We want a robot that takes towels, drinks and parcels from reception to hotel rooms, so night staff don't have to leave the desk. It drives itself, shares lifts with guests, tells the guest what to do on a screen and by voice, and opens a locked bay only for the right person. The payload is 10 kg, and a box of 240 x 200 x 200 mm has to go in. The bay floor should be at least 500 mm up so nobody has to stoop. Keep the whole thing within 550 mm across and 1.1 m tall, under 65 kg empty, and able to turn on the spot within its own width.

It should do 1 m/s on the flat, climb a 1 in 12 ramp fully laden, and start from rest over an 8 mm lift sill. It runs 7 hours on a charge, then docks itself and is full again in 5. The bay opens within 3 seconds and never presses on a hand with more than 50 N. A push of 30 N low down, from any side, has to stop it. It needs an emergency stop to ISO 13850, and it must not drive off a stair. If it dies in a corridor, a porter must be able to free it without tools and push it away. A spilt can of drink must stay out of the electronics.

We expect to sell 1,500 a year at a middle price, so it should look finished but not luxurious. We assemble and test in house, with a small machine shop and printers. Outside we can call on the usual suppliers: castings, extrusions, sheet metal, moulded, formed and machined plastics, rubber, springs, turned parts, circuit boards and catalogue drives.

---

**What the brief comes down to**

Laden, the robot weighs 55 + 10 = 65 kg, or 638 N. A 1 in 12 ramp pulls back with 53 N, and about 13 N of rolling drag comes on top. The 8 mm sill is the harder case and sizes the wheels. Heights below are from the floor.

**Decisions**

1. **Driven axle in the middle of a round body.** Two driven wheels on the centre line turn the robot inside its own 500 mm circle. With the axle 159 mm off centre, where the castors now stand, it would sweep 2 x (250 + 159) = 818 mm. Four castors, two ahead and two behind, carry the rest.

2. **Sprung driven wheels.** Rigid middle wheels would lose the floor when a sill lifts the leading castors. Each wheel therefore slides on two 12 mm rods, 12 mm up and down. Two springs per wheel give 2 x 3.07 N/mm x 21 mm = 129 N. With the module's own weight, about 165 N stands under each tyre.
   - Grip at a friction of 0.5 is 0.5 x 330 = 165 N.
   - The castors carry 638 - 330 = 308 N, or 154 N a pair if shared equally. A 65 mm wheel needs 0.87 of its load to climb 8 mm: 134 N. A 50 mm wheel would need 166 N, which leaves no grip in hand.

3. **An anti-roll bar between the wheels.** The castors stand only 144 mm apart across, so they hold little roll. A 5 mm spring-wire bar joins the two sliders. Both wheels rise together freely, and one against the other is resisted by about 6 N/mm, as much as a wheel's own springs.

4. **Hub motors.** A bought 6.5 inch motor gives 6.5 N m without gearing. At the sill the castors ask for 134 N x 0.0825 m / 2 = 5.5 N m a wheel, and the tyres' own climb for 165 N x 0.035 m = 5.8 N m. The ramp needs 2.7 N m. At 139 rpm it reaches 1.2 m/s.

5. **Weight low down.** The bottom plate is 8 mm steel and the castor plates 6 mm steel. The deck and head plate are aluminium. The 6 kg battery sits in a window of the bottom plate, 26 mm up. It holds 25.6 V x 20 Ah = 512 Wh, which at 65 W lasts 7.9 h.

6. **A door that sinks.** A hinged door 280 mm wide would swing that far into the corridor. A door lifted by 260 mm would end about 1,140 mm up, over the height limit. This one drops 260 mm behind a fixed lower panel. Its foot ends 232 mm up, above the deck at 198 mm, and that sets the bay floor at 600 mm.

7. **A weak, self-locking door drive.** A 1 N m worm gearmotor on a 25-tooth T5 pulley of 19.9 mm radius pulls 50 N. The door weighs about 16 N, so some 34 N is left at the rising edge. On the way down its weight adds to the pull, and 50 + 16 = 66 N would miss the limit where the corner lugs pass the kerb. The door board therefore holds the sinking motor to 0.4 N m, which gives 20 + 16 = 36 N. At 125 mm/s the stroke takes 2.1 s. The worm holds the door, and a sprung bolt under its carrier takes a lean on the hood off the belt. A safety edge under the head plate makes a rising door sink again.

8. **The whole skirt is the bumper.** Two moulded halves, strapped into a ring, float on four rubber mounts of 10 N/mm together. Separate bumper strips would leave gaps between them. Four lever switches look along the diagonals and trip within 2.1 mm, at about 21 N. The skirt leads the light ring by 6.7 mm, and ribs stop it at 4 mm.

9. **Sensors at several heights.** The lidar looks through a slot 250 to 288 mm up, at legs and luggage. A depth camera 896 mm up looks 45 degrees down. Drop sensors in the skirt watch the floor ahead and behind.

10. **Stopping and freeing.** A red stop head on a yellow bezel is 724 mm up on each flank, as a person on the right would have to reach round to a single one on the left. Both stand 11 mm proud, and 7 mm when latched, yet 31 mm inside the skirt, so a wall meets the bumper first. They are wired in series, and either brakes the wheels at once: 1.2 m/s at 1.5 m/s2 takes 0.8 s. The contactor is held for 0.9 s and then drops. With the drives off, a relay shorts the motor phases. A knob behind the magnetic left strip opens that short, so the robot can be pushed.

11. **Covers.** Two 4 mm ABS shells close from front and back. Their screws hide under the side strips. Vacuum forming would give no lugs or ribs inside, and 1,500 a year carries injection moulds.

12. **The bay.** A one-piece liner has a 12 mm kerb along the door. Between the opened door and the safety edge about 225 mm stays free, and the opening is about 270 mm wide at its foot.

**How the pieces are made**

- Injection moulding: shells, skirt, cap, door, liner, strips and light arcs. Holes across the mould's opening are drilled in jigs.
- Laser cutting, with bends where needed: plates, rails and brackets. Press tools are not worth it at this volume.
- Turning: rods, sleeves, spacers and base posts.
- Milling: guide blocks, sliders, belt jaw and the anti-roll bar's acetal forks.
- Sawn slotted profile: the four upper posts.
- Bought: motors, castors, miniature rails, belt, battery, computers, sensors and switches. The two circuit boards are our own.

**Cables**

The motor leads have a loop for the suspension. One trunk climbs beside a post through grommets. Leads to the skirt, sensor shell and cap are long enough to lift those covers off first.

**Order of assembly**

1. Build both wheel modules and join them with the anti-roll bar.
2. Fit battery cover, modules, castor plates and posts to the bottom plate.
3. Fit driver, relays, bumper switches and the two electronics shelves.
4. Close the skirt, set the switches and plug in the leads while the base is open from above.
5. Add deck, light ring, lidar and shoulder.
6. Add bay floor, door drive, liner and door.
7. Add head plate, side rails, lower panel and cap.
8. Close the shells, put on the strips, and put the battery in from below.

**Check against the brief**

- Size: met, 500 mm across and 954 mm tall.
- Mass: met on an estimate of 55 kg; to be weighed.
- Payload: met, 98 N midway on the 2 mm floor plate gives 98 x 300 / 4 / 157 = 47 N/mm², against a yield of at least 140. Box: met, through an opening of about 270 x 225 mm into a bay about 225 mm deep. The bay floor at 600 mm is met.
- Turning on the spot: met.
- Speed: met, 1.2 m/s, but missed on a floor too dark for the camera, where the robot keeps to 0.3 m/s. That stays open until a sensor is found that sees such floors beyond 0.48 m. Ramp: met, 2.7 of 6.5 N m.
- Sill: the castors pass by calculation at a friction of 0.5 if the leading pair carries no more than 165 / 0.87 = 190 N; the centre of mass has to be worked out with the payload forward. The tyres' own climb needs 35.4 / 74.5 = 0.48, which leaves almost no margin; to be tested, also on wet tile. If they slip, they must be larger or softer.
- Running time: 7.9 h by the sum, for a new pack at an average of 65 W, but only 7.0 h if the holding brakes draw 8 W more; to be tested. Charging: 20 Ah / 6 A = 3.3 h before the taper, or 4.2 h if the computers and router go on drawing 32 W; to be tested.
- Bay opening: met, about 2.2 s with the bolt's stroke. Force on a hand: about 34 N from a rising door and 36 N from a sinking one, both to be tested in motion.
- Push to stop: about 21 N; to be tested. The driver itself blocks only travel toward the push, so after a push from behind the computer stops forward travel, and a new push from ahead while the robot backs makes it stop backing. At 1 m/s the robot needs 0.33 m to stop, so the bumper is a last resort at low speed, and nothing on the outside above 195 mm feels contact.
- Emergency stop: one on each flank, to be assessed to ISO 13850.
- Stairs: to be tested. The front drop sensor sees the floor only about 0.19 m beyond the castors, so at full speed the depth camera must find the edge. Dark polished floors may return little light to the drop sensors and the camera. Unless the camera sees floor beyond the stopping distance, 1.2² / (2 x 1.5) = 0.48 m plus reaction, the computer keeps the robot to 0.3 m/s, from which it stops in 0.3² / (2 x 0.75) = 0.06 m even with the halved braking of a ramp. No return to a drop sensor counts as an edge, though that may halt the robot on dark floors.
- Freeing a dead robot: met on the flat, by hand, against about 13 N of drag, as drawn; to be tried again with the holding brakes.
- Spilt can: met by volume on a level floor, where 0.33 l stands about 5 mm deep behind the 12 mm kerb. Missed on a 1 in 12 climb: with the door downhill the kerb holds back at most 12 x 144 / 2 x 282 mm³ = 0.24 l, and must be raised. The liner's screw holes under the mat, and a spill on a ramp or over the cap, are to be tested.
- Access, lifts and docking: bolt, screen, speakers, dock receiver and charge contacts are drawn. How the robot knows the right person, calls a lift and finds its dock isn't shown and has to be worked out.
- Cost: not costed; parts, tools and labour have to be priced.

Weak spots, the first two of them missed needs: a side push of roughly 70 N at 0.9 m lifts a wheel (an estimate to be tested). Wheels and castors must stand further apart, for which the brief leaves 50 mm across; how far has to be worked out. A stopped robot creeps on a ramp, as there is no holding brake. Each wheel needs a spring-applied one of at least 53 N x 0.0825 m / 2 = 2.2 N m, with a hand release that the porter reaches behind the left strip. Where the brakes sit, and how the release runs to that strip, has to be worked out. The two coils together may draw 8 W on average at most, since 512 Wh / 7 h = 73 W, and even that leaves nothing for an ageing pack, so the pack must grow or the draw fall. Changing the battery needs a lift table or the robot on its side.

The model that follows still lacks the wider stance, the holding brakes and the higher kerb, and each of them holds up its release.

design.py (build123d, millimetres) builds the pieces and their assembly, and ends with product, the parts list, where each made piece names the folder of its shop programs. Its other words: bodies: what moves as one, the first standing still; joins: how the copies of a body hold; joints: a tree, each at 0 in the pose drawn; after: joints that move first; loose: taken away before the rest moves; stops: copies that meet at the end of a range; couples: gears, screws, belts and cables; rolls: how it runs on the floor; springs: their two ends; cables: drawn only; order: each copy with the way it comes from, and how far; show: about six seconds of the product at work; along: threaded on before the wire is fixed; in_place: wound, tied or threaded where it sits; carries: the load of its use; yearly: how many are made in a year; spec: the ratings, loads, sizes and flows of such a product; drives: what moves each axis; tools: tool points with their payload. Part 1 of 5:

FILE: design.py
"""Hotel delivery robot: two sprung hub motors, four castors, and a bay behind a door that sinks.

The door looks to -y, the sensors to +y, and the wheel axles run along x. A bearing is counted from the door toward +x.
"""

import math
from functools import cache

from build123d import *


# ---- Body shells
BODY_R, WAIST_Z = 208, 600  # straight above the waist, one long arc below
FOOT_R, FOOT_Z = 243, 222
SHELL_WALL, TOP_WALL, TOP_WALL_Z, WALL = 4, 3.5, 695, 3  # the shells are thinner where the bib and the cap lie behind them
SEAM = 0.3  # half the gap between two covers
DRAFT, RIB_DRAFT = 1, 0.6
SLOPE = 0.24  # rise of the shells' top edge toward the sensor side
# The shells' edge: bearing and height of its lip, then of the line where its bevel runs out.
DOOR_EDGE = [(0, 386, 0, 330), (9, 393, 10, 340), (19, 420, 22, 380), (29, 473, 33, 452), (36, 540, 40, 534), (40.5, 602, 43.5, 600),
             (42.7, 675, 45, 675), (43.8, 745, 46, 745), (45, 795, 47, 792), (48, 821, 49.5, 815), (54, 832, 54.5, 825), (64, 840, 64, 833), (77, 850, 77, 843)]
BIB_EDGE = [(90, 861, 90, 854), (103, 872, 103, 865), (115, 880, 115, 873), (125, 872, 124, 865), (134, 838, 132, 833), (140, 802, 138, 798),
            (146, 768, 144, 763), (154, 738, 152.5, 731), (166, 721, 165.5, 713), (180, 716, 180, 708)]
LIP_R, LIP_LAND = 205.6, 1.2
STRIP_W, STRIP_Z, STRIP_T = 42, (388, 745), 2
NOTCHES = {1: (12, 3), -1: (24, 13)}  # across, and depth under the strip's foot: for a nail on the right, a finger on the left
HORN_DROP, HORN_ROUND = 10, 0.8  # each strip ends in a hollow under its emergency stop, with its two horns so far under the stop's middle
SPINE, SPINE_Z = (1.2, 5), (570, 685)  # the rib that stiffens a strip under its upper magnet
LUGS = [(604, 3), (508, 5), (428, 10)]  # height, and stand-off from the side rail
LUG_X, LUG_Y, LUG_W, LUG_T, LUG_END = 199, 8.5, 14, 2.5, 1.5
LUG_POST_D = 10
TAB_Z, TAB, RIB_T = {-1: (345, 775), 1: (310, 805)}, (4, 8), 1.6  # each shell's tabs reach behind the other's edge
FORK_Z, FORK_W, FOOT_RIB_Z, FOOT_RIB_SWEEP = 262, 10, 225, 136
MAGNET_Z, MAGNET_D, MAGNET_T = (690, 450), 8, 3

# ---- Lidar slot, shoulder and light ring
SLOT_Z, SLOT_R, SLOT_Y, SLOT_ROUND = (250, 288), 273, -128, 14  # its back wall is an arc about SLOT_Y
LIDAR_Y, LIDAR_W, LIDAR_HEAD, LIDAR_Z = 190, 60, 54, 206
SHOULDER_WELLS = [(s * x, y) for s in (1, -1) for x, y in ((110, 103), (195, 30))]
RING_Z, RING_R, ARCS = 198, FOOT_R + 0.3, 6  # flush with the shells' foot, and 6.7 behind the skirt's belly
RING_IN, LED_R, LED_Z, LED_W, FENCE_Z = 210, 228.5, 204, 10, 228
ARC_SCREW_R, ARC_SCREW_TURN, ARC_FLOOR, WELL_WALL = 217.5, 18, 2.5, 2.4

# ---- Skirt
SKIRT_R, SKIRT_BELLY_Z, SKIRT_FOOT_R = 250, 135, 236
SKIRT_Z = (22, RING_Z - 3)  # it floats clear of the light ring at any stack of tolerances
SKIRT_JOG, SKIRT_JOG_Z = 4, 160
STRAP_AT, TONGUE_T = (222, 17, 183), 2.5
RIM_GAP = 0.2  # degrees between its halves
MOUNT_AT, MOUNT_D, MOUNT_H, MOUNT_THREAD = (155, 145), 10, 15, 4  # 10 N a mm in shear, all four together
CONTACT_Z, CONTACT_L, CONTACT_W, CONTACT_T, CONTACT_DEEP, CONTACT_PITCH = (122, 94), 42, 8, 1.5, 13, 62
TERMINAL_X, TERMINAL_L = 41, 16  # the screw and the ring terminal of a contact's lead
DROP_EYE_Z, RANGE_EYE_Z, EYE_D = 150, 137, 12
DOCK_EYE_Z = 68  # the docking receiver looks through the door side's upper small hole
FLOOR_EYE_Z, FLOOR_EYE, FLOOR_EYE_TILT = 79, (28, 38), 45  # its lenses look down at the floor ahead
FLOOR_EYE_DEEP = 13
FLOOR_EYE_GLUE = 0.1  # room for the glue, all round the sensor in its window
VENT_Z, VENT_D = {-1: (50, DOCK_EYE_Z), 1: (50,)}, 8

# ---- Cap
CAP_R, CAP_FOOT_Z, CAP_DRAFT = 204.2, 785, 0.7
CAP_SEAM_Z, CAP_SKIRT = 857, 22  # the seam to the bib, on the axis; the skirt lies behind the shells
CAP_LEAN, CAP_LEAN_Y, CAP_CREASE = 6, 5, (203.5, 863)
DOME_Z, DOME_SLOPE, DOME_R, RIM_ROUND, OPENING_ROUND = 925.5, 0.235, 1150, 4, 6
SCREEN_AT, SCREEN_TILT, WINDOW = (0, 79, 940.2), 6.5, (166, 124)
SURROUND, SURROUND_ROUND, SURROUND_LEAN = (212, 166), (14, 45), 35
DISH_AT, DISH_SLOPES, DISH_X, DISH_R = (145, 50, 922.8), (-0.126, 0.15), 118, 178
GRILLE, GRILLE_PITCH, GRILLE_D = [(125, -2), (169, -2), (169, 28), (157, 66), (137, 102), (125, 102)], 5.5, 2.4
MIC_Y, MIC_R, MIC_D, PINHOLE_AT = -71, 36, 2.4, (104, -44)
MESH_T, MESH_RIM = 0.3, 2.5
CAP_SCREW_Z, LINTEL_Z = 845, 866
CAP_POSTS = {35: (62, -66), 70: (112, 132)}  # length, and place on the head plate
SCREEN_SIZE, GASKET_T, GASKET_GAP = (176, 134, 8), 1.5, 1
SCREEN_BOSS_X, SCREEN_BOSS_Y, SCREEN_FOLD_Y = 60, (3, 155), (13, 145)

# ---- Bib
BIB_R, BIB_Y = 203.4, 82
BIB_OUTLINE = [(200, 850), (130, 738), (75, 700)]  # behind the sensor shell
RECESS = [(892, BIB_R, 85), (866, 176, 80), (820, 165, 68), (784, BIB_R, 68)]  # height, depth and half width of its corners
RECESS_BLEND = 5
CAMERA_WINDOW, ROOF_NOTCH, ROOF_NOTCH_AT = (116, 9), (10, 3), (52, 886)
SONAR_Z, SONAR_X, SONAR_PITCH, SONAR_D, SONAR_RIM = 767, 32, 26, 17, (20, 1.4)
SONAR_Y, SONAR_FOOT = 183, 14
BIB_PIN_AT, BIB_PIN_D = (100, 728), 4  # the shell's pins locate it
BIB_HOLE_D, BIB_SLOT_L = BIB_PIN_D + 0.2, 6  # one pin stands in a hole, the other in a level slot
TAPE_W, TAPE_SWEEP, TAPE_AT = 12, 12, [(167, 708), (130, 809), (126, 838)]  # bearing and height of the pads that bond it to the shell

# ---- Door and lower panel
DOOR_R, DOOR_Y, DOOR_HALF, DOOR_FOOT_Z = 188, -14, 140, 492
DOOR_DROP, DOOR_ROUND, DOOR_GAP = 11, 24, 2.5  # its top lies this far under the cap's dome
EAR, TONGUE_Y, DOOR_CORNER_Y, EAR_ROUND = (92, -98), -127, -134, 18
DOOR_TRAVEL = 260
INNER_WALL_T, INNER_WALL_Z, DOOR_FLOOR_Z, DOOR_LAND = 2, 596, 604, 4  # its floor, and its land along each edge of the door
INNER_SCREWS, INNER_SCREW_Y, INNER_WELL_D, BOSS_D = [(s * 118, z) for s in (1, -1) for z in (630, 725, 820)], -141, 12, 6
CATCH_AT, CATCH_T, CATCH_PIN, CATCH_PLAY = (131, -116, 844.5), 3, (6, 23), 0.5  # a lug at each top corner rises onto a pin of the head plate
CATCH_LUG = [(114, -140), (114, -124), (126, -109), (137.8, -109), (138.3, -140)]
DOOR_SCREWS, CARRIER_Y = [(s * 48, z) for s in (1, -1) for z in (504, 584)], -178
PANEL_R, PANEL_Z, PANEL_HALF = 195, (372, 600), 146
PANEL_SCREW_Z = (410, 560)

# ---- Base frame
THIN, SHEET, THICK = 1.5, 2, 3  # steel sheet, bent to a radius of its thickness
PLATE_Z, PLATE_TOP, PLATE_R = 26, 34, 224
PLATE_T, WASHER_T = 6, 0.8  # of the castor plates, and of an M4 washer
WHEEL_SLOT, CASTOR_ROOM = (165, 77), 57
CASTOR_AT, CASTOR_H, CASTOR_D, CASTOR_TRAIL, CASTOR_HOLES, CASTOR_T = (72, 159), 80, 65, 20, 48, 2.5
CASTOR_PLATE_Y, CASTOR_PLATE_TOP = 86, CASTOR_H + PLATE_T
BASE_POST_AT, BASE_POST_Y, BASE_POST_D, BASE_POST_THREAD = (165, 100), 203, 16, 16
DECK_T, DECK_R = 6, 232
DECK_Z = RING_Z - DECK_T
GROMMET_D, GROMMETS, HEAD_GROMMET, BASE_GROMMET = 30, [(44, -40), (-24, -40), (22, 104), (-29, 104), (115, 45), (-115, 30)], (168, -29), (0, 121)

# ---- Wheel modules
WHEEL_X, WHEEL_D, WHEEL_W, HUB_D = 190, 165, 45, 135  # 6.5 inch hub motor
AXLE_D, AXLE_FLATS, AXLE_L = 16, 14, 60
GUIDE_X, GUIDE_Y, GUIDE_D, GUIDE_PLAY, GUIDE_SEAT, GUIDE_THREAD = 149, 42, 12, 0.03, 5, 15
BLOCK, BLOCK_ROUND, BLOCK_SCREW_Y, PIN_D, PIN_L = (30, 108, 12), 4, 15, 6, 12
AXLE_SEAT_W, AXLE_SEAT_Z = AXLE_D + 0.2, (WHEEL_D - AXLE_FLATS) / 2
SLIDER_Z, SLIDER_L, SLIDER_THREAD = (62, 124), 112, 15  # its guides are half as long again as the tyre stands off from them
SADDLE_Z, SADDLE_W, AXLE_CAP = 89, 50, (48, 8)
BUSH_D, BUSH_L, BUSH_FLANGE, BUSH_T = 14, 12, 20, 1
BUMP, BUMP_RING_T = 12, 3  # travel each way
SPRING_D, SPRING_WIRE, SPRING_COILS, SPRING_FREE = 26, 2.5, 10, 77
SPRING_FITTED = DECK_Z - BLOCK[2] - SLIDER_Z[1]
GUIDE_Z = (PLATE_TOP + BLOCK[2] - GUIDE_SEAT, DECK_Z - BLOCK[2] + GUIDE_SEAT)
STOP_SLEEVE_Z = SLIDER_Z[1] + BUSH_T + BUMP + BUMP_RING_T
STOP_SLEEVE = (18, GUIDE_D + 0.2, DECK_Z - BLOCK[2] - STOP_SLEEVE_Z)  # it guides the spring, and backs the upper bump ring
BAR_D, BAR_BEND, BAR_ARM, BAR_Z = 5, 15, 55, 62  # the anti-roll bar steadies the body, and is soft enough for each wheel to follow the floor by itself
BAR_TIP, BAR_BUSH, BAR_PLAY = (26, 72), (7, 5, 11), 0.2  # a tip's place before the axle, and its height; its bush's seat, length and flange
BAR_SEAT, BAR_HOLE, BAR_REACH = 6, (6.8, 13), 11  # the reamed seat's depth; a tip reaches on into the drilled hole, where it has room to tilt
BAR_TILT = math.degrees(math.asin((BAR_TIP[1] - BAR_Z) / BAR_ARM))
BAR_X = GUIDE_X - BLOCK[0] / 2 - BUSH_T - BAR_BEND - 0.5  # its arms
BAR_TIP_X = GUIDE_X - BLOCK[0] / 2 + BAR_REACH
BAR_FORK, BAR_FORK_AT, BAR_FORK_ROUND, BAR_SLOT_DEEP, BAR_FORK_SCREWS = (30, 41, 28), (87, -99), 2, 16, (8, 6)  # its back lies in two forks, free to follow the arms' arc

# ---- Electrics in the base
BATTERY, BATTERY_Y, FOAM_T, FOAM_GAP, FOAM_X = (190, 140, 128), 5, 5, 3.5, 78
BATTERY_PLAY, SIDE_PAD_L, SIDE_PAD_Z = 3, 100, (60, 142)  # the pack may stray by 1 and swell by 1 more; foam centres it
HATCH, HATCH_SCREWS, PLUG_NOTCH = (236, 152), (109, 58), (44, 36)  # the battery comes out from below, and the notch bares its plugs
COVER_W, COVER_LIP, COVER_SCREWS = 120, 26, (112, 40)
COVER_TOP = PLATE_Z + BATTERY[2] + FOAM_GAP + SHEET
BAY_Y, UNIT_SCREWS = 139, (66, 35)  # the middle of the two electronics bays
FUSE_AT = (-70, 30)  # on the deck, where a hand reaches it once a shell is off
SHELF, SHELF_LEG, SHELF_LEGS = (190, 98), 40, [(s * 88, y) for s in (1, -1) for y in (98, 196)]  # the shelves stand on the castor plates, so the base is wired before the deck goes on
LEG_ACROSS, LEG_THREAD, LEG_UNDERCUT = 7, 8, 1.05
SHELF_Z = CASTOR_PLATE_TOP + SHELF_LEG + SHEET
COMPUTER, VESA = (128, 90, 48), 75  # VESA 75
ROUTER, ROUTER_Y, ROUTER_EAR = (80, 70, 24), 25, 46
POWER_BOARD, POWER_BOARD_HOLES, DOOR_BOARD, DOOR_BOARD_HOLES = (140, 76), (50, 33), (90, 70), (40, 30)
BOARD_T, BOARD_ROUND, STANDOFF_H = 1.6, 3, 12
POWER_PLUGS = {"door": (30, -31), "head": (13, -31), "router": (2, -31), "computer": (-10, -31), "fan": (-22, -31), "buttons": (-36, -31),
               "battery": (36, 29), "charge": (60, 22), "signals": (14, 30), "halt": (-9, 30), "bumper": (-25, 30), "coil": (-39, 30), "right stop": (60, -10)}
DOOR_PLUGS = {"power": (-23, -28), "serial": (-3, -28), "ring 1": (13, -28), "ring 2": (26, -28),
              "motor": (23, 28), "open": (3, 28), "shut": (-11, 28), "lamp": (-27, 28), "lock": (38.5, -12)}
BUMPER, BUMPER_HOLES, BUMPER_LEVER = (27.8, 15.9, 10.3), (11.1, 5.15), 50  # V3 microswitch
BUMPER_TURN, BUMPER_AT, BUMPER_FINGER, BUMPER_LEAN = 45, (-22, 205), (30.5, 13.1), 5.3  # one looks along each diagonal, and a finger of the skirt holds its lever half pressed
SWITCH_PLATE, SWITCH_PLATE_AT = (48, 38, 4), (8, -9)
SWITCH_SLOTS, SWITCH_SET = [(6, -17), (24, -17)], 2.5  # with the skirt on, each switch is slid until it trips at 1.5 mm, which is 2.1 mm straight ahead
BUMPER_Z = CASTOR_PLATE_TOP + SWITCH_PLATE[2]
FINGER_H = 7  # a finger covers its lever, and passes 1.6 over the switch's plate
BUMPER_TRAVEL, BUMPER_RIB, BUMPER_LIP_Z = 4, (8, 62), SKIRT_Z[1] - 1.3  # then ribs between these bearings meet the castor plates, and a lip the deck, 2.7 before a wall would reach the light ring
FAN_Y, FAN, FAN_PITCH, FAN_BORE = 30, (60, 15), 50, 57
LIDAR_BODY_H, LIDAR_H, LIDAR_SCREWS, LIDAR_FOOT = 44, 79, (22, 22), (18, 136)
SIGNAL, POWER, PLUG_IN, PLUG_OUT = (10, 6), (16, 9), 7, 9  # the plugs' sections, and how far they stand in and out
SOCKET_BOX = (14, 9, 12)  # a socket that stands on a board
PLUG_GRIP, BEARING_GRIP, BUSH_GRIP, PIN_GRIP, CLINCH_GRIP = 0.04, 0.01, 0.04, 0.02, 0.04  # by which their seats are tight

# ---- Upper frame and bay
POST_AT, PROFILE, PROFILE_LIP, POST_CORE, POST_THREAD = (160, 60), 20, 1.8, 5, 17  # 20 x 20 profile, slot 6
POST_PIN_X = 151  # a pin in the deck stands in each post's inner slot
HEAD_Z, HEAD_T, HEAD_R, HEAD_Y = 859, 4, 194, (-126, 150)
HEAD_TOP = HEAD_Z + HEAD_T
RAIL_Z, RAIL_SCREW_Z, RAIL_CROWN, RAIL_WINDOWS, RAIL_WINDOW_W = (400, 851), (440, 810), 23, [(638, 674), (520, 566)], 34
SERVICE_X, SERVICE_W, SERVICE_Z, SERVICE_SCREWS = LUG_X - STANDOFF_H, 50, (517, 690), [(s * 11, z) for s in (1, -1) for z in (578, 630, 682)]
STOP_Z, STOP_HEAD, STOP_RISE, STOP_TRAVEL = STRIP_Z[1] - STRIP_W / 2, (30, 9.5), 18.5, 4  # on each side rail, in the round top of the strip's opening; its head stands proud even when latched
BEZEL_D, BEZEL_H, BEZEL_WALL, BEZEL_DRAFT, BEZEL_ROUND = 40, 8, 1.5, 5, 1  # the stop's yellow ground, which closes the opening round it
BUTTON_Z, BUTTON_D, BUTTON_HOLE, TAG_X = 656, 16, 16.2, 4.5
RELEASE_Z, RELEASE, RELEASE_HOLES, RELEASE_KNOB = 543, (43, 43, 55), 36, (28, 7, 18)  # the cam switch that frees the wheels
FLOOR_Z, FLOOR_SCREW_Z, FLOOR_X, FLOOR_Y = PANEL_Z[1], 583, 135, (-95, 140)
FLOOR_FLANGE_Z, FLOOR_PIN = 573, (4, 18)  # its flanges stand on a pin in each post
LINER_X, LINER_Y, LINER_ROUND, LINER_SCREWS = 144, (-130, 145.5), 46, [(s * 118, y) for s in (1, -1) for y in (-50, 90)]
CUP_AT, CUP_D, CUP_DEEP, MAT_T, KERB_H = (55, 75), 72, 12, 2, 12
TABLET, TABLET_Y, TABLET_EAR = (110, 80, 22), 45, (30, 46)
SPEAKER, SPEAKER_AT, SPEAKER_EAR = (36, 70, 36), (135, 45), 41
AERIAL_AT, AERIAL_EAR = (-110, -40), 21
CAMERA, CAMERA_AT, CAMERA_TILT, CAMERA_SCREW_X, CAMERA_FOOT_Y = (124, 20, 26), (0, 162, 896), 45, 16, 111
LAMP_Y, LAMP_L = -80, 200
SAFETY_EDGE, SAFETY_EDGE_X = (8, 10), 126  # its section, and where it ends
HOLDER_Z, HOLDER_D, HOLDER_RISE = (380, 700), 18, 16  # the screws of the trunk's two holders
EAR_T = 2

# ---- Door drive
DRIVE_BACK = -POST_AT[1] - PROFILE / 2
DRIVE_Y = DRIVE_BACK - THICK  # the front of its plate
DRIVE_Z, DRIVE_SCREW_Z, DRIVE_FOOT_W = (215, 596), (240, 586), 24  # it stands on the deck on two feet
TRACK_X, TRACK_Z, TRACK_PITCH, TRACK_SCREWS = 115, (290, 594), 25, (0, 2, 4, 6, 8, 9, 11)  # size 12 miniature rail
CARRIAGE, CARRIAGE_HOLES, PAD_T = (45.4, 27, 13), 20, 3
CARRIAGE_Z = FLOOR_Z - SHEET - PAD_T - CARRIAGE[0] / 2
BUFFER_D = 14
BUFFER_Z = CARRIAGE_Z - CARRIAGE[0] / 2 - DOOR_TRAVEL - BUFFER_D / 2
CARRIER_X, CARRIER_Z, CARRIER_WEB_Z, CARRIER_GUSSET_Y = 60, (550, 594), 494, (-160, -108)
LOCK, LOCK_NOSE, LOCK_BOLT, LOCK_REACH, LOCK_STROKE = (25, 40), 9, 8, 21, 7
LOCK_GAP = 1.5  # between the bolt and the raised carrier, so that the bolt shoots freely
LOCK_AT = (-84, CARRIER_Z[0] - LOCK_GAP - LOCK_BOLT / 2)  # its bolt stands under the shut door's carrier, and takes a lean on the hood off the belt and the worm
BELT_PITCH, BELT_W, BELT_TEETH, BELT_T, PULLEY_TEETH = 5, 10, 160, 1, 25  # T5
PULLEY_R = PULLEY_TEETH * BELT_PITCH / (2 * math.pi)
BELT_SPAN = (BELT_TEETH - PULLEY_TEETH) * BELT_PITCH / 2
BELT_Y, PULLEY_Z, PULLEY_W, PULLEY_HUB = DRIVE_Y - 15, 572, 15, 6
IDLER_FOOT, IDLER_NOSE, IDLER_BORE, IDLER_WASHER = (20, 6.5), (8, 10), 5.2, (15, 5.3, 2)  # the spacer's foot and the washer bridge the slot
CLAMP, CLAMP_ROUND, CLAMP_Z, CLAMP_SCREW_Y, CLAMP_PAD_T = (24, 26, 6), 2, 532, 9, 4
GROOVE, GROOVES = (3, 1.4), 4
PULLEY_X = CARRIER_X - CLAMP_PAD_T - BELT_T / 2 - PULLEY_R
GEARBOX, GEARBOX_END, GEARBOX_HOLES, SHAFT_D = (58, 40, 33), 18, (48, 30), 8
END_SWITCH_X, END_SWITCH_Z, END_SWITCH_PITCH = 84, (CARRIER_Z[1] - 16, CARRIER_Z[0] + 16 - DOOR_TRAVEL), 18
DOOR_BOARD_AT = (-45, 430)

LOW, HIGH = (Align.CENTER, Align.CENTER, Align.MIN), (Align.CENTER, Align.CENTER, Align.MAX)
SIDES = (1, -1)
UP, DOWN, FRONT, BACK, LEFT, RIGHT = (0, 0, 1), (0, 0, -1), (0, -1, 0), (0, 1, 0), (-1, 0, 0), (1, 0, 0)
CLEAR = {3: 3.4, 4: 4.5, 5: 5.5, 6: 6.6}  # clearance holes
PITCH = {3: 0.5, 4: 0.7, 5: 0.8, 6: 1}  # coarse threads
CLINCH = {3: 4.2, 4: 5.4}  # holes for press-in nuts and posts
EDGE_BREAK = 0.5


def tan(degrees):
    return math.tan(math.radians(degrees))


def polar(radius, bearing, z=0):
    return Vector(radius * math.sin(math.radians(bearing)), -radius * math.cos(math.radians(bearing)), z)


def corners(x, y, middle=(0, 0)):
    return [(middle[0] + i * x, middle[1] + j * y) for i in SIDES for j in SIDES]


def block(x, y, z):
    """A box between three pairs of limits."""
    return Solid.make_box(abs(x[1] - x[0]), abs(y[1] - y[0]), abs(z[1] - z[0]), Plane((min(x), min(y), min(z))))


def rod(d, start, end, taper=0):
    """A round bar from one point to another, which narrows by the taper."""
    way = Vector(end) - Vector(start)
    if taper:
        return Solid.make_cone(d / 2, d / 2 - way.length * tan(taper), way.length, Plane(start, z_dir=way))
    return Solid.make_cylinder(d / 2, way.length, Plane(start, z_dir=way))


def above(z, slope):
    """All that lies over a plane which rises toward the sensor side."""
    return Solid.make_box(900, 900, 400).moved(Plane((0, 0, z), (1, 0, 0), (0, -slope, 1)).location * Pos(-450, -450, 0))


def facing(at, way, across=None):
    """A place whose z points along the way."""
    return Plane(at, across, way).location if across else Plane(at, z_dir=way).location


def folded(points, t=SHEET):
    """The section of a bent sheet: one face follows the points, and the metal lies to their left."""
    near = [Vector(p) for p in points]
    ways = [(b - a).normalized() for a, b in zip(near, near[1:])]
    normals = [Vector(-w.Y, w.X) for w in ways]
    mitres = [normals[0], *((a + b) / (1 + a.dot(b)) for a, b in zip(normals, normals[1:])), normals[-1]]
    far = [p + m * t for p, m in zip(near, mitres)]
    with BuildSketch() as section:
        Polygon(*near, *far[::-1], align=None)
        for k in range(1, len(near) - 1):
            left = ways[k - 1].cross(ways[k]).Z > 0
            for corner, outer in ((near[k], left), (far[k], not left)):
                fillet(section.vertices().sort_by_distance(corner)[0], 2 * t if outer else t)
    return section.sketch


def both_ways(half):
    """An outline from its right half."""
    return [*half, *((-x, y) for x, y in half[::-1])]


def circles(*rows):
    """Round holes for a sketch, from rows of a diameter and its places."""
    return [Face(Wire.make_circle(d / 2, Plane((p[0], p[1], 0)))) for d, places in rows for p in map(tuple, places)]


def bore(d, depth, at, way, lead=EDGE_BREAK):
    """A flat-bottomed hole with a lead-in."""
    at, way = Vector(at), Vector(way)
    return [rod(d, at, at + way * depth), rod(d + 2 * lead, at, at + way * (lead + 0.1), 45)]


def tapped(d, depth, at, way):
    """A blind thread, with the tap drill's hole four pitches beyond it."""
    return bore(d, depth, at, way) + [rod(d - PITCH[d], at, Vector(at) + Vector(way) * (depth + 4 * PITCH[d]))]


# ================================================================ Shells

def body_radius(z):
    flare = ((WAIST_Z - FOOT_Z) ** 2 + (FOOT_R - BODY_R) ** 2) / (2 * (FOOT_R - BODY_R))
    return BODY_R + flare - math.sqrt(flare ** 2 - max(WAIST_Z - z, 0) ** 2)


def skirt_radius(z):
    belly = ((SKIRT_BELLY_Z - SKIRT_Z[0]) ** 2 + (SKIRT_R - SKIRT_FOOT_R) ** 2) / (2 * (SKIRT_R - SKIRT_FOOT_R))
    return SKIRT_R - belly + math.sqrt(belly ** 2 - (z - SKIRT_BELLY_Z) ** 2)


def panel_radius(bearing):
    off = polar(DOOR_Y, bearing)
    return off.Y + math.sqrt(PANEL_R ** 2 - off.X ** 2)


def body_solid(side, inset=0, low=FOOT_Z - 10):
    """The body as one turned solid, for the cover on that side of y."""
    arc = [(body_radius(z) - inset, z) for z in (low, (low + WAIST_Z) / 2, WAIST_Z)]
    with BuildPart() as body:
        with BuildSketch(Plane((0, 0, 0), (0, -side, 0), (-side, 0, 0))):
            with BuildLine():
                ThreePointArc(*arc)
                Polyline(arc[2], (BODY_R - inset, 920), (0, 920), (0, low), arc[0])
            make_face()
        revolve(axis=Axis.Z)
    return body.part


def edge_cutter(side, dish=0):
    """What lies over a shell's bevelled edge. With dish, it follows the inside of the door's dished surround."""
    half = DOOR_EDGE + BIB_EDGE[:2] if side < 0 else (DOOR_EDGE[-1:] + BIB_EDGE)[::-1]
    rows = [(-a, z, -b, h) for a, z, b, h in half[:0:-1]] + half
    lips = [polar(max(LIP_R, panel_radius(a) + LIP_LAND), a, z) for a, z, _, _ in rows]
    runs = [polar(body_radius(h), b, h) for _, _, b, h in rows]
    steps = [0]
    for a, b in zip(lips, lips[1:]):
        steps.append(steps[-1] + math.sqrt((b - a).length))
    out = [Vector(p.X, p.Y).normalized() for p in lips]
    sunk = [o * dish * min(1, max(-0.3, (640 - p.Z) / 100)) for p, o in zip(lips, out)]
    bevel = [r + (r - p) * 0.6 - s for p, r, s in zip(lips, runs, sunk)]
    lips = [p - s for p, s in zip(lips, sunk)]
    rails = [[o * 290 + Vector(0, 0, 1000) for o in out], [p + o * 30 for p, o in zip(bevel, out)], bevel, lips,
             [p - o * 18 for p, o in zip(lips, out)], [o * 150 + Vector(0, 0, 1000) for o in out]]
    curves = [Edge.make_spline(rail, parameters=steps) for rail in rails]
    faces = [Face.make_surface_from_curves(a, b) for a, b in zip(curves, curves[1:] + curves[:1])]
    ends = [Face(Wire.make_polygon([rail[k] for rail in rails])) for k in (0, -1)]
    return Solid(Shell(faces + ends)).fix()


def slot_cutter(grown=0):
    back, top = SLOT_R - grown, SLOT_Z[1] + grown
    with BuildPart() as slot:
        with BuildSketch(Plane((0, SLOT_Y, 0), (0, -1, 0), (-1, 0, 0))) as section:
            Polygon((back, 180), (back, top - 1.5), (back + 120, top - 1.5 + 120 * tan(DRAFT)), (back + 120, 180), align=None)
            fillet(section.vertices().group_by(Axis.X)[0].sort_by(Axis.Y)[-1], SLOT_ROUND + grown)
        revolve(axis=Axis((0, SLOT_Y, 0), (0, 0, 1)))
    return slot.part


def strip_prism(play=0):
    with BuildPart() as prism:
        with BuildSketch(Plane.YZ):
            with Locations((0, sum(STRIP_Z) / 2)):
                SlotOverall(STRIP_Z[1] - STRIP_Z[0] - 2 * play, STRIP_W - 2 * play, rotation=90)
        extrude(amount=260, both=True)
    return prism.part


def strip_openings():
    """The strips' openings in the shells, each with the notch by which its strip is lifted."""
    return [strip_prism(), *(rod(d, (0, 0, z := STRIP_Z[0] - deep + d / 2), (s * 260, 0, z)) for s, (d, deep) in NOTCHES.items())]


def shell_room(side):
    """The room inside a body shell."""
    with BuildPart() as room:
        add(body_solid(side, SHELL_WALL, FOOT_Z - 30))
        with BuildSketch(Plane((0, 0, 0), (0, -side, 0), (-side, 0, 0))):
            Polygon((0, TOP_WALL_Z - 20), (BODY_R - SHELL_WALL - 1, TOP_WALL_Z - 20), (BODY_R - TOP_WALL, TOP_WALL_Z), (BODY_R - TOP_WALL, 920), (0, 920), align=None)
        revolve(axis=Axis.Z)
        if side < 0:
            add(edge_cutter(side, TOP_WALL), mode=Mode.SUBTRACT)
            add(rod(2 * PANEL_R, (0, DOOR_Y, 300), (0, DOOR_Y, 980)).rotate(Axis((0, DOOR_Y, 0), (0, 0, 1)), 90))
        else:
            add(slot_cutter(SHELL_WALL), mode=Mode.SUBTRACT)
    return room.part


def shell_screws(side):
    """Where the heads of a shell's screws lie, and the way they look."""
    return [((s * (LUG_X + off + LUG_T), side * LUG_Y, z), (s, 0, 0)) for s in SIDES for z, off in LUGS]


def sunk_head(d):
    """The seat of an ISO 10642 head."""
    return round(2.24 * d + 0.1, 2)


def countersunk(places, d, depth):
    """Holes for countersunk screws, from the face that each head is flush with."""
    holes = []
    for at, way in places:
        at, way, head = Vector(at), Vector(way), sunk_head(d)
        holes += [rod(CLEAR[d], at + way * 2, at - way * depth), rod(head + 1, at + way * 0.5, at - way * (head - d) / 2, 45)]
    return holes


def level_slab(z, t, tip, root):
    """A level plate between two values of y: t thick at the tip, and drafted toward the root."""
    with BuildPart() as slab:
        with BuildSketch(Plane.YZ):
            Polygon(*[(y, z + h) for h, y in both_ways([(t / 2, tip), (t / 2 + abs(root - tip) * tan(RIB_DRAFT), root)])], align=None)
        extrude(amount=300, both=True)
    return slab.part


def level_ribs(side, plan, z, t):
    """A level rib inside each flank of a body shell, from the plan of one: t thick at its tip, and drafted toward the wall."""
    tip, root = min(y for _, y in plan), max(y for _, y in plan)
    with BuildPart() as ribs:
        add(level_slab(z, t, side * tip, side * root))
        with BuildSketch(Plane.XY.offset(z)):
            for s in SIDES:
                Polygon(*[(s * x, side * y) for x, y in plan], align=None)
        extrude(amount=t, both=True, mode=Mode.INTERSECT)
    return ribs.part


def ring_rib(start, sweep, radii, z):
    """A level rib along a round wall, from a bearing on. Its faces are cones, which gives it draft along y."""
    tip, root = RIB_T / 2 - 0.2, RIB_T / 2 + 0.2
    with BuildPart() as rib:
        with BuildSketch(Plane.XZ.rotated((0, 0, start - 90))):
            Polygon((radii[0], z - tip), (radii[1], z - root), (radii[1], z + root), (radii[0], z + tip), align=None)
        revolve(axis=Axis.Z, revolution_arc=sweep)
    return rib.part


def shell_fittings(side):
    """All that stands inside a body shell's wall"""
    root = 55
    with BuildPart() as fittings:
        for z, off in LUGS:
            x = LUG_X + off
            add(level_ribs(side, [(x, LUG_END), (x + LUG_T, LUG_END), (x + LUG_T, STRIP_W / 2), (x + 8, STRIP_W / 2), (x + 8, root), (x - 0.5, root), (x, LUG_Y + LUG_POST_D / 2)], z, LUG_W))
        for z in TAB_Z[side]:
            wall, (deep, reach) = body_radius(z + RIB_T) - (TOP_WALL if z > TOP_WALL_Z else SHELL_WALL), TAB
            add(level_ribs(side, [(wall - deep, -reach), (wall - 1.2, -reach), (wall - SEAM, SEAM), (wall + 3, SEAM), (wall + 3, root), (wall - deep - 0.7, root)], z, RIB_T))
        if side < 0:  # its foot bears on the light ring's fence
            add(ring_rib(-FOOT_RIB_SWEEP / 2, FOOT_RIB_SWEEP, (LED_R + 0.3, FOOT_R - 2.5), FOOT_RIB_Z))
        else:  # its foot bears on two upper posts, and two pins locate the bib
            (x, y), post = POST_AT, PROFILE / 2 + SEAM
            prong = [(post, y + post), (post, y + 2), (post + 1.2, y - 2), (post + FORK_W, y - 2), (post + FORK_W + 1, y + 50)]
            add(level_ribs(side, [(x + u, v) for u, v in both_ways(prong)], FORK_Z, RIB_T) - slot_cutter(1))
            x, z = BIB_PIN_AT
            add([rod(BIB_PIN_D, (s * x, math.sqrt(BODY_R ** 2 - x ** 2), z), (s * x, math.sqrt((BIB_R - 2 * WALL) ** 2 - x ** 2), z), RIB_DRAFT) for s in SIDES])
        add(body_solid(side, 1), mode=Mode.INTERSECT)
    return fittings.part


def shell_blank(side):
    """A body shell as it leaves the mould."""
    with BuildPart() as shell:
        add(body_solid(side))
        add(block((-300, 300), (side * SEAM, side * 300), ((FOOT_Z + SEAM, SLOT_Z[0] + 0.5)[side > 0], 910)), mode=Mode.INTERSECT)
        add(edge_cutter(side), mode=Mode.SUBTRACT)
        if side > 0:
            add(slot_cutter(), mode=Mode.SUBTRACT)
        add(shell_room(side), mode=Mode.SUBTRACT)
        add(strip_openings(), mode=Mode.SUBTRACT)
        if side > 0:  # the wall passes over the lidar
            add(block((-LIDAR_HEAD / 2 - 2, LIDAR_HEAD / 2 + 2), (100, 170), (SLOT_Z[0] - 5, SLOT_Z[1] - 2.5)), mode=Mode.SUBTRACT)
        add(shell_fittings(side))
    return shell.part


def body_shell(side):
    with BuildPart() as shell:
        add(shell_blank(side))
        add([rod(CLEAR[4], at, Vector(at) - Vector(way) * (LUG_T + 1)) for at, way in shell_screws(side)], mode=Mode.SUBTRACT)
    return shell.part


def make_door_shell():
    return body_shell(-1)


def make_sensor_shell():
    return body_shell(1)


def strip_blank():
    """A side strip as high as its opening."""
    with BuildPart() as strip:
        add(body_solid(1))
        add(strip_prism(SEAM), mode=Mode.INTERSECT)
        add([body_solid(1, STRIP_T, FOOT_Z), block((-300, 0), (-50, 50), (300, 800))], mode=Mode.SUBTRACT)
        back = BODY_R - STRIP_T
        with BuildSketch(Plane.YZ.offset(back - SPINE[1])):
            with Locations((0, sum(SPINE_Z) / 2)):
                Rectangle(SPINE[0], SPINE_Z[1] - SPINE_Z[0])
        extrude(amount=SPINE[1] + 1, taper=-RIB_DRAFT)
        for z in MAGNET_Z:  # seats for the magnets
            add(rod(MAGNET_D + 4, (body_radius(z) - 1, 0, z), (LUG_X, 0, z), DRAFT))
            add([rod(MAGNET_D + 0.1, (LUG_X, 0, z), (LUG_X + MAGNET_T, 0, z)), rod(MAGNET_D - 0.8, (LUG_X, 0, z), (body_radius(z) - STRIP_T, 0, z), DRAFT)], mode=Mode.SUBTRACT)
    return strip.part


def make_side_strip():
    """It ends under the emergency stop, and lifts off without touching it"""
    with BuildPart() as strip:
        add(strip_blank())
        split(bisect_by=Plane.XY.offset(STOP_Z - HORN_DROP), keep=Keep.BOTTOM)
        add(rod(STRIP_W, (0, 0, STOP_Z), (FOOT_R, 0, STOP_Z)), mode=Mode.SUBTRACT)
        fillet(strip.edges().filter_by(Axis.X).group_by(Axis.Z)[-1], HORN_ROUND)
    return strip.part


def bezel_solid(inset=0):
    with BuildPart() as solid:
        add(rod(BEZEL_D - 2 * inset, (0, 0, BEZEL_H), (0, 0, inset), BEZEL_DRAFT))
        fillet(solid.edges().group_by(Axis.Z)[0], BEZEL_ROUND + BEZEL_WALL - inset)
    return solid.part


def make_stop_bezel():
    """A shallow cup, which the emergency stop's collar clamps to the side rail"""
    with BuildPart() as bezel:
        add(bezel_solid())
        add(bezel_solid(BEZEL_WALL), mode=Mode.SUBTRACT)
        Hole(BUTTON_HOLE / 2)
    return bezel.part


def shoulder_solid(inset=0):
    with BuildPart() as solid:
        add(body_solid(1, inset, RING_Z - 10))
        split(bisect_by=Plane.XY.offset(SLOT_Z[0] - inset), keep=Keep.BOTTOM)
        fillet(solid.edges().group_by(Axis.Z)[-1], 6 - inset)
    return solid.part


def well(x, y, inset=0):
    return rod(16 - 2 * inset, (x, y, SLOT_Z[0] + (1 if inset else -1)), (x, y, RING_Z + inset), DRAFT)


def make_shoulder():
    with BuildPart() as shoulder:
        add(shoulder_solid())
        add(block((-300, 300), (SEAM, 300), (FOOT_Z + SEAM, 300)), mode=Mode.INTERSECT)
        add([shoulder_solid(WALL), block((-178, 178), (-10, 85), (200, 300))], mode=Mode.SUBTRACT)
        with BuildSketch(Plane.XY.offset(SLOT_Z[0])):
            with Locations((0, LIDAR_Y)):
                RectangleRounded(LIDAR_W + 4, LIDAR_W + 4, 3)
        extrude(amount=-WALL, mode=Mode.SUBTRACT)
        add([well(x, y) for x, y in SHOULDER_WELLS])
        add([well(x, y, WELL_WALL) for x, y in SHOULDER_WELLS], mode=Mode.SUBTRACT)
        add([rod(CLEAR[4], (x, y, RING_Z), (x, y, RING_Z + 5)) for x, y in SHOULDER_WELLS], mode=Mode.SUBTRACT)
    return shoulder.part


def fence_radius(z):
    """The face of the light ring's fence, which carries the LED strip."""
    return LED_R - (z - RING_Z - ARC_FLOOR) * tan(RIB_DRAFT)


def make_light_arc():
    top, floor, fence = FOOT_Z - RING_Z, ARC_FLOOR, FENCE_Z - RING_Z
    sweep, lean = 360 / ARCS - 0.1, LED_R - fence_radius(FENCE_Z)
    with BuildPart() as arc:
        with BuildSketch(Plane.XZ.rotated((0, 0, -90 - sweep / 2))):
            Polygon((RING_IN, 0), (RING_R, 0), (FOOT_R, top), (FOOT_R - 1.8, top), (FOOT_R - 2.1, floor), (LED_R, floor), (LED_R - lean, fence),
                    (LED_R - 2.5 + lean, fence), (LED_R - 2.5, floor), (RING_IN, floor), align=None)
        revolve(axis=Axis.Z, revolution_arc=sweep)
        with Locations(*[polar(ARC_SCREW_R, s * ARC_SCREW_TURN) for s in SIDES]):
            Hole(CLEAR[4] / 2)
    return arc.part


# ================================================================ Skirt

def skirt_solid(side, inset=0):
    arc = [(skirt_radius(z) - inset, z) for z in (SKIRT_Z[0] - 8 - inset, SKIRT_BELLY_Z, SKIRT_Z[1] + 8 + inset)]
    with BuildPart() as skirt:
        with BuildSketch(Plane((0, 0, 0), (0, -side, 0), (-side, 0, 0))):
            with BuildLine():
                ThreePointArc(*arc)
                Polyline(arc[2], (0, arc[2][1]), (0, arc[0][1]), arc[0])
            make_face()
        revolve(axis=Axis.Z)
    return skirt.part


def contact_y(z):
    return 1.2 - skirt_radius(z)


def tongue(x, side, y, flat, z, t):
    """A level lug inside a wall: flat round its screw at y, and drafted from there to the wall."""
    reach = 105
    rows = [(-flat - 3, -3 * tan(RIB_DRAFT)), (-flat, 0), (flat, 0), (flat + reach, reach * tan(RIB_DRAFT))]
    with BuildPart() as lug:
        with BuildSketch(Plane.YZ):
            Polygon(*[(side * (y + v), z - w) for v, w in rows], *[(side * (y + v), z + t + w) for v, w in rows[::-1]], align=None)
        extrude(amount=300, both=True)
        with BuildSketch(Plane.XY.offset(z - 5)):
            Polygon(*[(math.copysign(u, x), side * (y + v)) for u, v in ((abs(x), -10), (300, -10), (300, 120), (abs(x) - 130 * tan(DRAFT), 120))], align=None)
        extrude(amount=15, dir=UP, mode=Mode.INTERSECT)
    return lug.part


def on_diagonal(x, y):
    """A place on the castor plate, from one in the frame of its bumper switch."""
    return Vector(BUMPER_AT[0] + x, BUMPER_AT[1] + y).rotate(Axis.Z, -BUMPER_TURN)

def skirt_blank(side):
    """A skirt half as it leaves the mould."""
    seat, finger, rib_z = PLATE_TOP + MOUNT_H, on_diagonal(*BUMPER_FINGER), CASTOR_H + PLATE_T / 2
    with BuildPart() as inside:  # lugs for the rubber mounts and the straps, fingers and ribs for the bumper, and bosses for the contacts
        for s in SIDES:
            add(tongue(s * (MOUNT_AT[0] - 10), side, MOUNT_AT[1], 4, seat, TONGUE_T))
            add(tongue(s * (STRAP_AT[0] - 5), side, STRAP_AT[1], 3, STRAP_AT[2], TONGUE_T))
            with BuildSketch(facing((s * (finger.X + RIB_T / 2), side * finger.Y, BUMPER_Z + BUMPER[2] / 2), (0, side, 0), RIGHT)):
                Rectangle(RIB_T, FINGER_H)
            extrude(amount=45, taper=-RIB_DRAFT)
            add(ring_rib(90 + 90 * side + min(s * a for a in BUMPER_RIB), BUMPER_RIB[1] - BUMPER_RIB[0], (PLATE_R + BUMPER_TRAVEL, skirt_radius(rib_z) - 2), rib_z))
            for z in CONTACT_Z if side < 0 else ():
                add(rod(6.8, (s * CONTACT_PITCH / 2, -SKIRT_R, z), (s * CONTACT_PITCH / 2, contact_y(z) + CONTACT_DEEP - CONTACT_T, z), DRAFT))
        add(ring_rib(90 + 90 * side - BUMPER_RIB[1], 2 * BUMPER_RIB[1], (DECK_R + BUMPER_TRAVEL, skirt_radius(BUMPER_LIP_Z) - 2), BUMPER_LIP_Z))
        add(skirt_solid(side, 1), mode=Mode.INTERSECT)
    with BuildPart() as skirt:
        with BuildSketch(Plane.YZ):
            lap = side * SEAM
            Polygon((lap, SKIRT_Z[0]), (lap, SKIRT_JOG_Z + lap), (lap - SKIRT_JOG, SKIRT_JOG_Z + 2 + lap), (lap - SKIRT_JOG, SKIRT_Z[1]), (side * 300, SKIRT_Z[1]), (side * 300, SKIRT_Z[0]), align=None)
        extrude(amount=300, both=True)
        add(skirt_solid(side), mode=Mode.INTERSECT)
        add(skirt_solid(side, WALL), mode=Mode.SUBTRACT)
        add(inside.part)
        with BuildSketch(Plane.XZ):
            with Locations(*[(0, z) for z in VENT_Z[side]]):
                Circle(VENT_D / 2)
            with Locations((0, DROP_EYE_Z if side < 0 else RANGE_EYE_Z)):
                Circle(EYE_D / 2)
            if side < 0:
                with Locations(*[(0, z) for z in CONTACT_Z]):
                    RectangleRounded(CONTACT_L + 1, CONTACT_W + 1, 0.8)
            else:
                with Locations((0, FLOOR_EYE_Z)):
                    RectangleRounded(*[size + 2 * FLOOR_EYE_GLUE for size in FLOOR_EYE], 2 + FLOOR_EYE_GLUE)
        extrude(amount=300, dir=(0, side, 0), mode=Mode.SUBTRACT)
        if side < 0:
            add([rod(2.4, (s * CONTACT_PITCH / 2, -200, z), (s * CONTACT_PITCH / 2, contact_y(z) + 2.6, z)) for s in SIDES for z in CONTACT_Z], mode=Mode.SUBTRACT)
    return skirt.part


def skirt_holes(side):
    """The holes that are drilled down through a skirt half's lugs."""
    return [(d, (s * x, side * y, z)) for s in SIDES
            for d, (x, y, z) in ((CLEAR[4], (*MOUNT_AT, PLATE_TOP + MOUNT_H + TONGUE_T)), (CLEAR[3], (*STRAP_AT[:2], STRAP_AT[2] + TONGUE_T)))]


def skirt_half(side):
    with BuildPart() as skirt:
        add(skirt_blank(side))
        add([rod(d, at, Vector(at) - Vector(0, 0, WALL + 1)) for d, at in skirt_holes(side)], mode=Mode.SUBTRACT)
    return skirt.part


def make_door_skirt():
    return skirt_half(-1)


def make_sensor_skirt():
    return skirt_half(1)


# ================================================================ Cap, bib and door

SCREEN = Location(SCREEN_AT, (SCREEN_TILT, 0, 0))
DOME_CENTRE = Vector(0, 0, DOME_Z) - Vector(0, -DOME_SLOPE, 1).normalized() * DOME_R
MIC_WAY = Vector(0, MIC_Y - DOME_CENTRE.Y, math.sqrt(DOME_R ** 2 - (MIC_Y - DOME_CENTRE.Y) ** 2)).normalized()
MIC = facing(DOME_CENTRE + MIC_WAY * (DOME_R - WALL - 5), MIC_WAY, (1, 0, 0))  # the top of the microphone board
MIC_SCREWS = [polar(24, a) for a in (30, 150, 270)]


def under_screen(y, depth):
    """The height of a plane that lies so deep under the screen's surround."""
    return SCREEN_AT[2] + (y - SCREEN_AT[1]) * tan(SCREEN_TILT) - depth / math.cos(math.radians(SCREEN_TILT))


def under_dome(x, y, depth):
    return DOME_CENTRE.Z + math.sqrt((DOME_R - depth) ** 2 - x ** 2 - (y - DOME_CENTRE.Y) ** 2)


SCREEN_BACK = WALL + GASKET_GAP + SCREEN_SIZE[2]
SCREEN_BOSSES = [(s * SCREEN_BOSS_X, y, under_screen(fold, SCREEN_BACK)) for s in SIDES for y, fold in zip(SCREEN_BOSS_Y, SCREEN_FOLD_Y)]


def dome(inset):
    return Solid.make_sphere(DOME_R - inset, Plane(DOME_CENTRE, (0, 1, 0), (0, 0, 1)), angle1=0)


def crescent(gap, z):
    """The door's room seen from above, grown by the gap: two ears, with the tongue between them."""
    with BuildSketch() as plan:
        with BuildLine():
            Polyline((-EAR[0], EAR[1]), (-DOOR_HALF, DOOR_CORNER_Y), (-DOOR_HALF, -260), (DOOR_HALF, -260), (DOOR_HALF, DOOR_CORNER_Y), EAR)
            ThreePointArc(EAR, (0, TONGUE_Y), (-EAR[0], EAR[1]))
        make_face()
        fillet(plan.vertices().filter_by_position(Axis.Y, DOOR_CORNER_Y - 1, DOOR_CORNER_Y + 1), 3)
        fillet(plan.vertices().group_by(Axis.Y)[-1], EAR_ROUND)
        if gap:
            offset(amount=gap)
    return plan.sketch.face().moved(Pos(0, 0, z))


def door_opening(inset):
    return Solid.make_loft([crescent(DOOR_GAP + inset + (z - LINTEL_Z) * tan(CAP_DRAFT), z).outer_wire() for z in (CAP_FOOT_Z - 30, 930)], ruled=True)


def blended_opening(inset):
    """The door's opening, with the blend in which the dome runs into it."""
    with BuildPart() as opening:
        add(block((-200, 200), (-230, -40), (CAP_FOOT_Z - 20, 960)))
        with BuildPart(mode=Mode.SUBTRACT) as rest:
            add(block((-200, 200), (-230, -40), (CAP_FOOT_Z - 20, 960)) & dome(inset))
            add(door_opening(inset), mode=Mode.SUBTRACT)
            fillet([e for e in rest.faces().filter_by(GeomType.SPHERE).edges() if abs(e.center().X) < DOOR_HALF + 10 and e.center().Y < -60], OPENING_ROUND - inset)
    return opening.part


def surround(inset):
    shrink = inset * tan(45 - SURROUND_LEAN / 2)
    with BuildPart() as pad:
        for deep in (inset, 22):
            wider = (deep - inset) * tan(SURROUND_LEAN) - shrink
            with BuildSketch(Plane(SCREEN).offset(-deep)) as outline:
                Rectangle(SURROUND[0] + 2 * wider, SURROUND[1] + 2 * wider)
                fillet(outline.vertices().group_by(Axis.Y)[0], SURROUND_ROUND[0] + wider)
                fillet(outline.vertices().group_by(Axis.Y)[-1], SURROUND_ROUND[1] + wider)
        loft(ruled=True)
        fillet(pad.faces().sort_by(Axis.Z)[-1].edges(), 5 - inset)
    return pad.part


def dish_floor(side):
    return Plane((side * DISH_AT[0], DISH_AT[1], DISH_AT[2]), (side, 0, DISH_SLOPES[0]), (-side * DISH_SLOPES[0], -DISH_SLOPES[1], 1))


def dish(side, grown):
    """The hollow that a speaker's holes lie in."""
    with BuildPart() as hollow:
        for z, wider in ((890, -14), (955, 10)):
            with BuildSketch(Plane.XY.offset(z)) as outline:
                with Locations(Rot(0, 0, 90 + 90 * side)):
                    Circle(DISH_R + wider + grown + 4)
                with Locations((side * (DISH_X - grown - wider / 6 + 50), 60)):
                    Rectangle(100, 200, mode=Mode.INTERSECT)
                fillet(outline.vertices().sort_by(Axis.Y)[-1], 9 + grown)
        loft(ruled=True)
        split(bisect_by=dish_floor(side).offset(-grown), keep=Keep.TOP)
    return hollow.part


def cap_flank(inset):
    """Upright behind the shells, it leans in over them."""
    low = CAP_FOOT_Z - 10 - inset
    upright = rod(2 * (CAP_R - inset + (CAP_FOOT_Z - low) * tan(CAP_DRAFT)), (0, 0, low), (0, 0, 980), CAP_DRAFT).rotate(Axis.Z, -90)
    leaning = rod(2 * (CAP_CREASE[0] - inset + (CAP_CREASE[1] - 750) * tan(CAP_LEAN)), (0, 0, 750), (0, 0, 990), CAP_LEAN).rotate(Axis.Z, -90)
    return upright & leaning.transform_geometry(Matrix(Pos(0, CAP_LEAN_Y).wrapped.Transformation()))


def cap_solid(inset=0):
    """The cap as one solid; with the wall as inset, the room inside it."""
    with BuildPart() as cap:
        add(cap_flank(inset))
        add(dome(inset), mode=Mode.INTERSECT)
        fillet(cap.faces().filter_by(GeomType.SPHERE).edges(), RIM_ROUND - inset)
        add(blended_opening(inset), mode=Mode.SUBTRACT)
        add(above(under_screen(0, inset), tan(SCREEN_TILT)), mode=Mode.SUBTRACT)
        add(surround(inset) & rod(2 * (CAP_R - 13 - inset), (0, 0, 890), (0, 0, 960)))
        add([dish(s, inset) for s in SIDES], mode=Mode.SUBTRACT)
    return cap.part


def grille_holes():
    field = Face(Wire.make_polygon(GRILLE))
    rows = [(GRILLE[0][0] + 1 + i * GRILLE_PITCH * math.sqrt(0.75), GRILLE[0][1] + 1 + (j + i % 2 / 2) * GRILLE_PITCH) for i in range(10) for j in range(20)]
    return [(s * x, y) for x, y in rows if field.is_inside((x, y)) for s in SIDES]


def cap_screws():
    return [((s * (CAP_R - 0.9), j * LUG_Y, CAP_SCREW_Z), (s, 0, 0)) for s in SIDES for j in SIDES]


def under_cap():
    """What lies under the cap's lower edge: it has cheeks beside the door, a skirt at the sides, and the seam to the bib."""
    skirt = CAP_SEAM_Z - CAP_SKIRT
    with BuildPart() as under:
        with BuildSketch(Plane.YZ):
            Polygon((-250, 700), (-250, CAP_FOOT_Z), (-122, CAP_FOOT_Z), (-105, skirt - 105 * SLOPE), (BIB_Y - 6, skirt + (BIB_Y - 6) * SLOPE),
                    (BIB_Y - 2, CAP_SEAM_Z + (BIB_Y - 2) * SLOPE), (250, CAP_SEAM_Z + 250 * SLOPE), (250, 700), align=None)
        extrude(amount=250, both=True)
    return under.part


def cap_rooms():
    """Inside it, under it, and under the lintel of the door's opening."""
    return [cap_solid(WALL), under_cap(), cap_flank(WALL) & block((-DOOR_HALF - 20, DOOR_HALF + 20), (-CAP_R, -80), (700, LINTEL_Z))]


def cap_blank():
    """The cap as it leaves the mould, without the fine holes in its top."""
    with BuildPart() as cap:
        add(cap_solid())
        for room in cap_rooms():
            add(room, mode=Mode.SUBTRACT)
        with BuildSketch(Plane.XY.offset(900)):
            with Locations((0, SCREEN_AT[1])):
                RectangleRounded(WINDOW[0], WINDOW[1] * math.cos(math.radians(SCREEN_TILT)), 1)
        extrude(amount=60, mode=Mode.SUBTRACT)
        # Pads for the side rails, and bosses for the screen's bracket, the posts and the microphone board
        with BuildSketch(Plane.XZ):
            for s in SIDES:
                Polygon(*[(s * (LUG_X + x), z) for x, z in ((0, CAP_SCREW_Z + 4), (0, CAP_SCREW_Z - 4), (0.1, CAP_SCREW_Z - 7), (3, CAP_SCREW_Z - 7), (3, CAP_CREASE[1]), (-0.5, CAP_CREASE[1] + 28))], align=None)
        extrude(amount=14, both=True)
        bosses = [(x, y, z, under_screen(y, WALL - 0.6)) for x, y, z in SCREEN_BOSSES]
        bosses += [(s * x, y, HEAD_TOP + length, under_dome(x, y, WALL - 0.9)) for length, (x, y) in CAP_POSTS.items() for s in SIDES]
        for x, y, z, top in bosses:
            add(rod(6.8, (x, y, top + 0.6), (x, y, z), DRAFT))
            add(rod(2.4, (x, y, z), (x, y, top)), mode=Mode.SUBTRACT)
        add([rod(8.6, p + Vector(0, 0, 6), p, 18).moved(MIC) for p in MIC_SCREWS])
    return cap.part


def cap_pins():
    """The speakers' and microphones' holes, and the pinhole beside them."""
    mics = [(MIC * Pos(p + Vector(0, 0, WALL + 5))).position for p in [Vector(), *(polar(MIC_R, a) for a in range(0, 360, 60))]]
    mics.append(Vector(*PINHOLE_AT, under_dome(*PINHOLE_AT, 0)))
    return [rod(GRILLE_D, (x, y, 900), (x, y, 945)) for x, y in grille_holes()] + [rod(MIC_D, (p.X, p.Y, p.Z - 4.5), (p.X, p.Y, p.Z + 3)) for p in mics]


def make_cap():
    with BuildPart() as cap:
        add(cap_blank())
        add(cap_pins(), mode=Mode.SUBTRACT)
        add(countersunk(cap_screws(), 3, 5), mode=Mode.SUBTRACT)
        add([rod(1.8, p, p + Vector(0, 0, 5.5)).moved(MIC) for p in MIC_SCREWS], mode=Mode.SUBTRACT)
    return cap.part


def recess(grown=0):
    """The hollow that the depth camera looks down through."""
    (z0, y0, x0), (z1, y1, _), (z2, y2, x2), (z3, y3, x3) = RECESS
    with BuildPart() as sides:
        for y, wider in ((y2 - 10, -12), (y0 + 10, 6)):
            with BuildSketch(Plane.XZ.offset(-y)) as outline:
                Polygon(*[(s * (x + wider + grown), z) for s, x, z in ((1, x0 + 4, z0 + 20), (-1, x0 + 4, z0 + 20), (-1, x3 - 3, z3 - 20), (1, x3 - 3, z3 - 20))], align=None)
        loft(ruled=True)
    with BuildPart() as hollow:
        with BuildSketch(Plane.YZ):
            Polygon((y0 + 12, z0 + 12 * (z0 - z1) / (y0 - y1)), (y1, z1), (y2, z2), (y3 + 12, z3 - 12 * (z2 - z3) / (y3 - y2)), align=None)
            if grown:
                offset(amount=grown, kind=Kind.INTERSECTION)
        extrude(amount=120, both=True)
        add(sides.part, mode=Mode.INTERSECT)
        fillet([e for e in hollow.edges() if e.center().Y < y0 + 5], 4 + grown)
    return hollow.part


def bib_round(inset=0):
    return rod(2 * (BIB_R - inset), (0, 0, 680 - inset), (0, 0, 930 + inset)).rotate(Axis.Z, -90)


def bib_solid(inset=0):
    with BuildPart() as solid:
        add(bib_round(inset))
        add(recess(inset), mode=Mode.SUBTRACT)
        fillet(solid.faces().sort_by(SortBy.AREA)[-1].inner_wires()[0].edges(), RECESS_BLEND - inset)
    return solid.part


def make_bib():
    openings = [(s * SONAR_X + j * SONAR_PITCH / 2, SONAR_Z) for s in SIDES for j in SIDES]
    with BuildPart() as bosses:
        for s in SIDES:
            add(rod(5.6, (s * SONAR_X, BIB_R, SONAR_Z - SONAR_FOOT), (s * SONAR_X, SONAR_Y, SONAR_Z - SONAR_FOOT), DRAFT))
        add(bib_solid(1), mode=Mode.INTERSECT)
    with BuildPart() as bib:
        with BuildSketch(Plane.XZ.offset(-BIB_Y)):
            Polygon((200, 920), *BIB_OUTLINE, *[(-x, z) for x, z in BIB_OUTLINE[::-1]], (-200, 920), align=None)
        extrude(amount=-140)
        add(above(CAP_SEAM_Z - SEAM, SLOPE), mode=Mode.SUBTRACT)
        add(bib_solid(), mode=Mode.INTERSECT)
        with BuildSketch(Plane.XZ.offset(-BIB_R)):  # a sunk field round each pair of ultrasonic openings
            with Locations((SONAR_X, SONAR_Z), (-SONAR_X, SONAR_Z)):
                SlotCenterToCenter(SONAR_PITCH, SONAR_D + 5)
        fields = extrude(amount=12, mode=Mode.PRIVATE)
        with BuildSketch(Plane.XZ.offset(-BIB_R)):  # and a stepped rim round each opening
            add(circles((SONAR_RIM[0], openings)))
        rims = extrude(amount=12, mode=Mode.PRIVATE)
        add([fields - bib_round(0.8), rims - bib_round(SONAR_RIM[1]), bib_solid(WALL)], mode=Mode.SUBTRACT)
        with BuildSketch(Plane.XZ.offset(-150)):
            with Locations(*openings):
                Circle(SONAR_D / 2)
            with Locations((0, RECESS[1][0] + CAMERA_WINDOW[1] / 2 + 3)):
                SlotOverall(*CAMERA_WINDOW)
            with Locations(*[(s * ROOF_NOTCH_AT[0], ROOF_NOTCH_AT[1]) for s in SIDES]):
                RectangleRounded(*ROOF_NOTCH, 0.5)
            with Locations(BIB_PIN_AT):
                Circle(BIB_HOLE_D / 2)
            with Locations((-BIB_PIN_AT[0], BIB_PIN_AT[1])):
                SlotOverall(BIB_SLOT_L, BIB_HOLE_D)
        extrude(amount=-60, mode=Mode.SUBTRACT)
        add(bosses.part)
        add([rod(1.8, (s * SONAR_X, SONAR_Y, SONAR_Z - SONAR_FOOT), (s * SONAR_X, SONAR_Y + 12, SONAR_Z - SONAR_FOOT)) for s in SIDES], mode=Mode.SUBTRACT)
    return bib.part


def door_solid(inset=0):
    with BuildPart() as solid:
        add(rod(2 * (DOOR_R - inset), (0, 0, DOOR_FOOT_Z - 10 - inset), (0, 0, 980)).rotate(Axis.Z, 90).moved(Pos(0, DOOR_Y)))
        add(dome(DOOR_DROP + inset), mode=Mode.INTERSECT)
        fillet(solid.faces().filter_by(GeomType.SPHERE).edges(), DOOR_ROUND - inset)
    return solid.part


def door_wells(inset=0):
    return [rod(14.4 - 2 * inset, (x, DOOR_Y - DOOR_R - inset, z), (x, CARRIER_Y - inset, z), DRAFT) for x, z in DOOR_SCREWS]
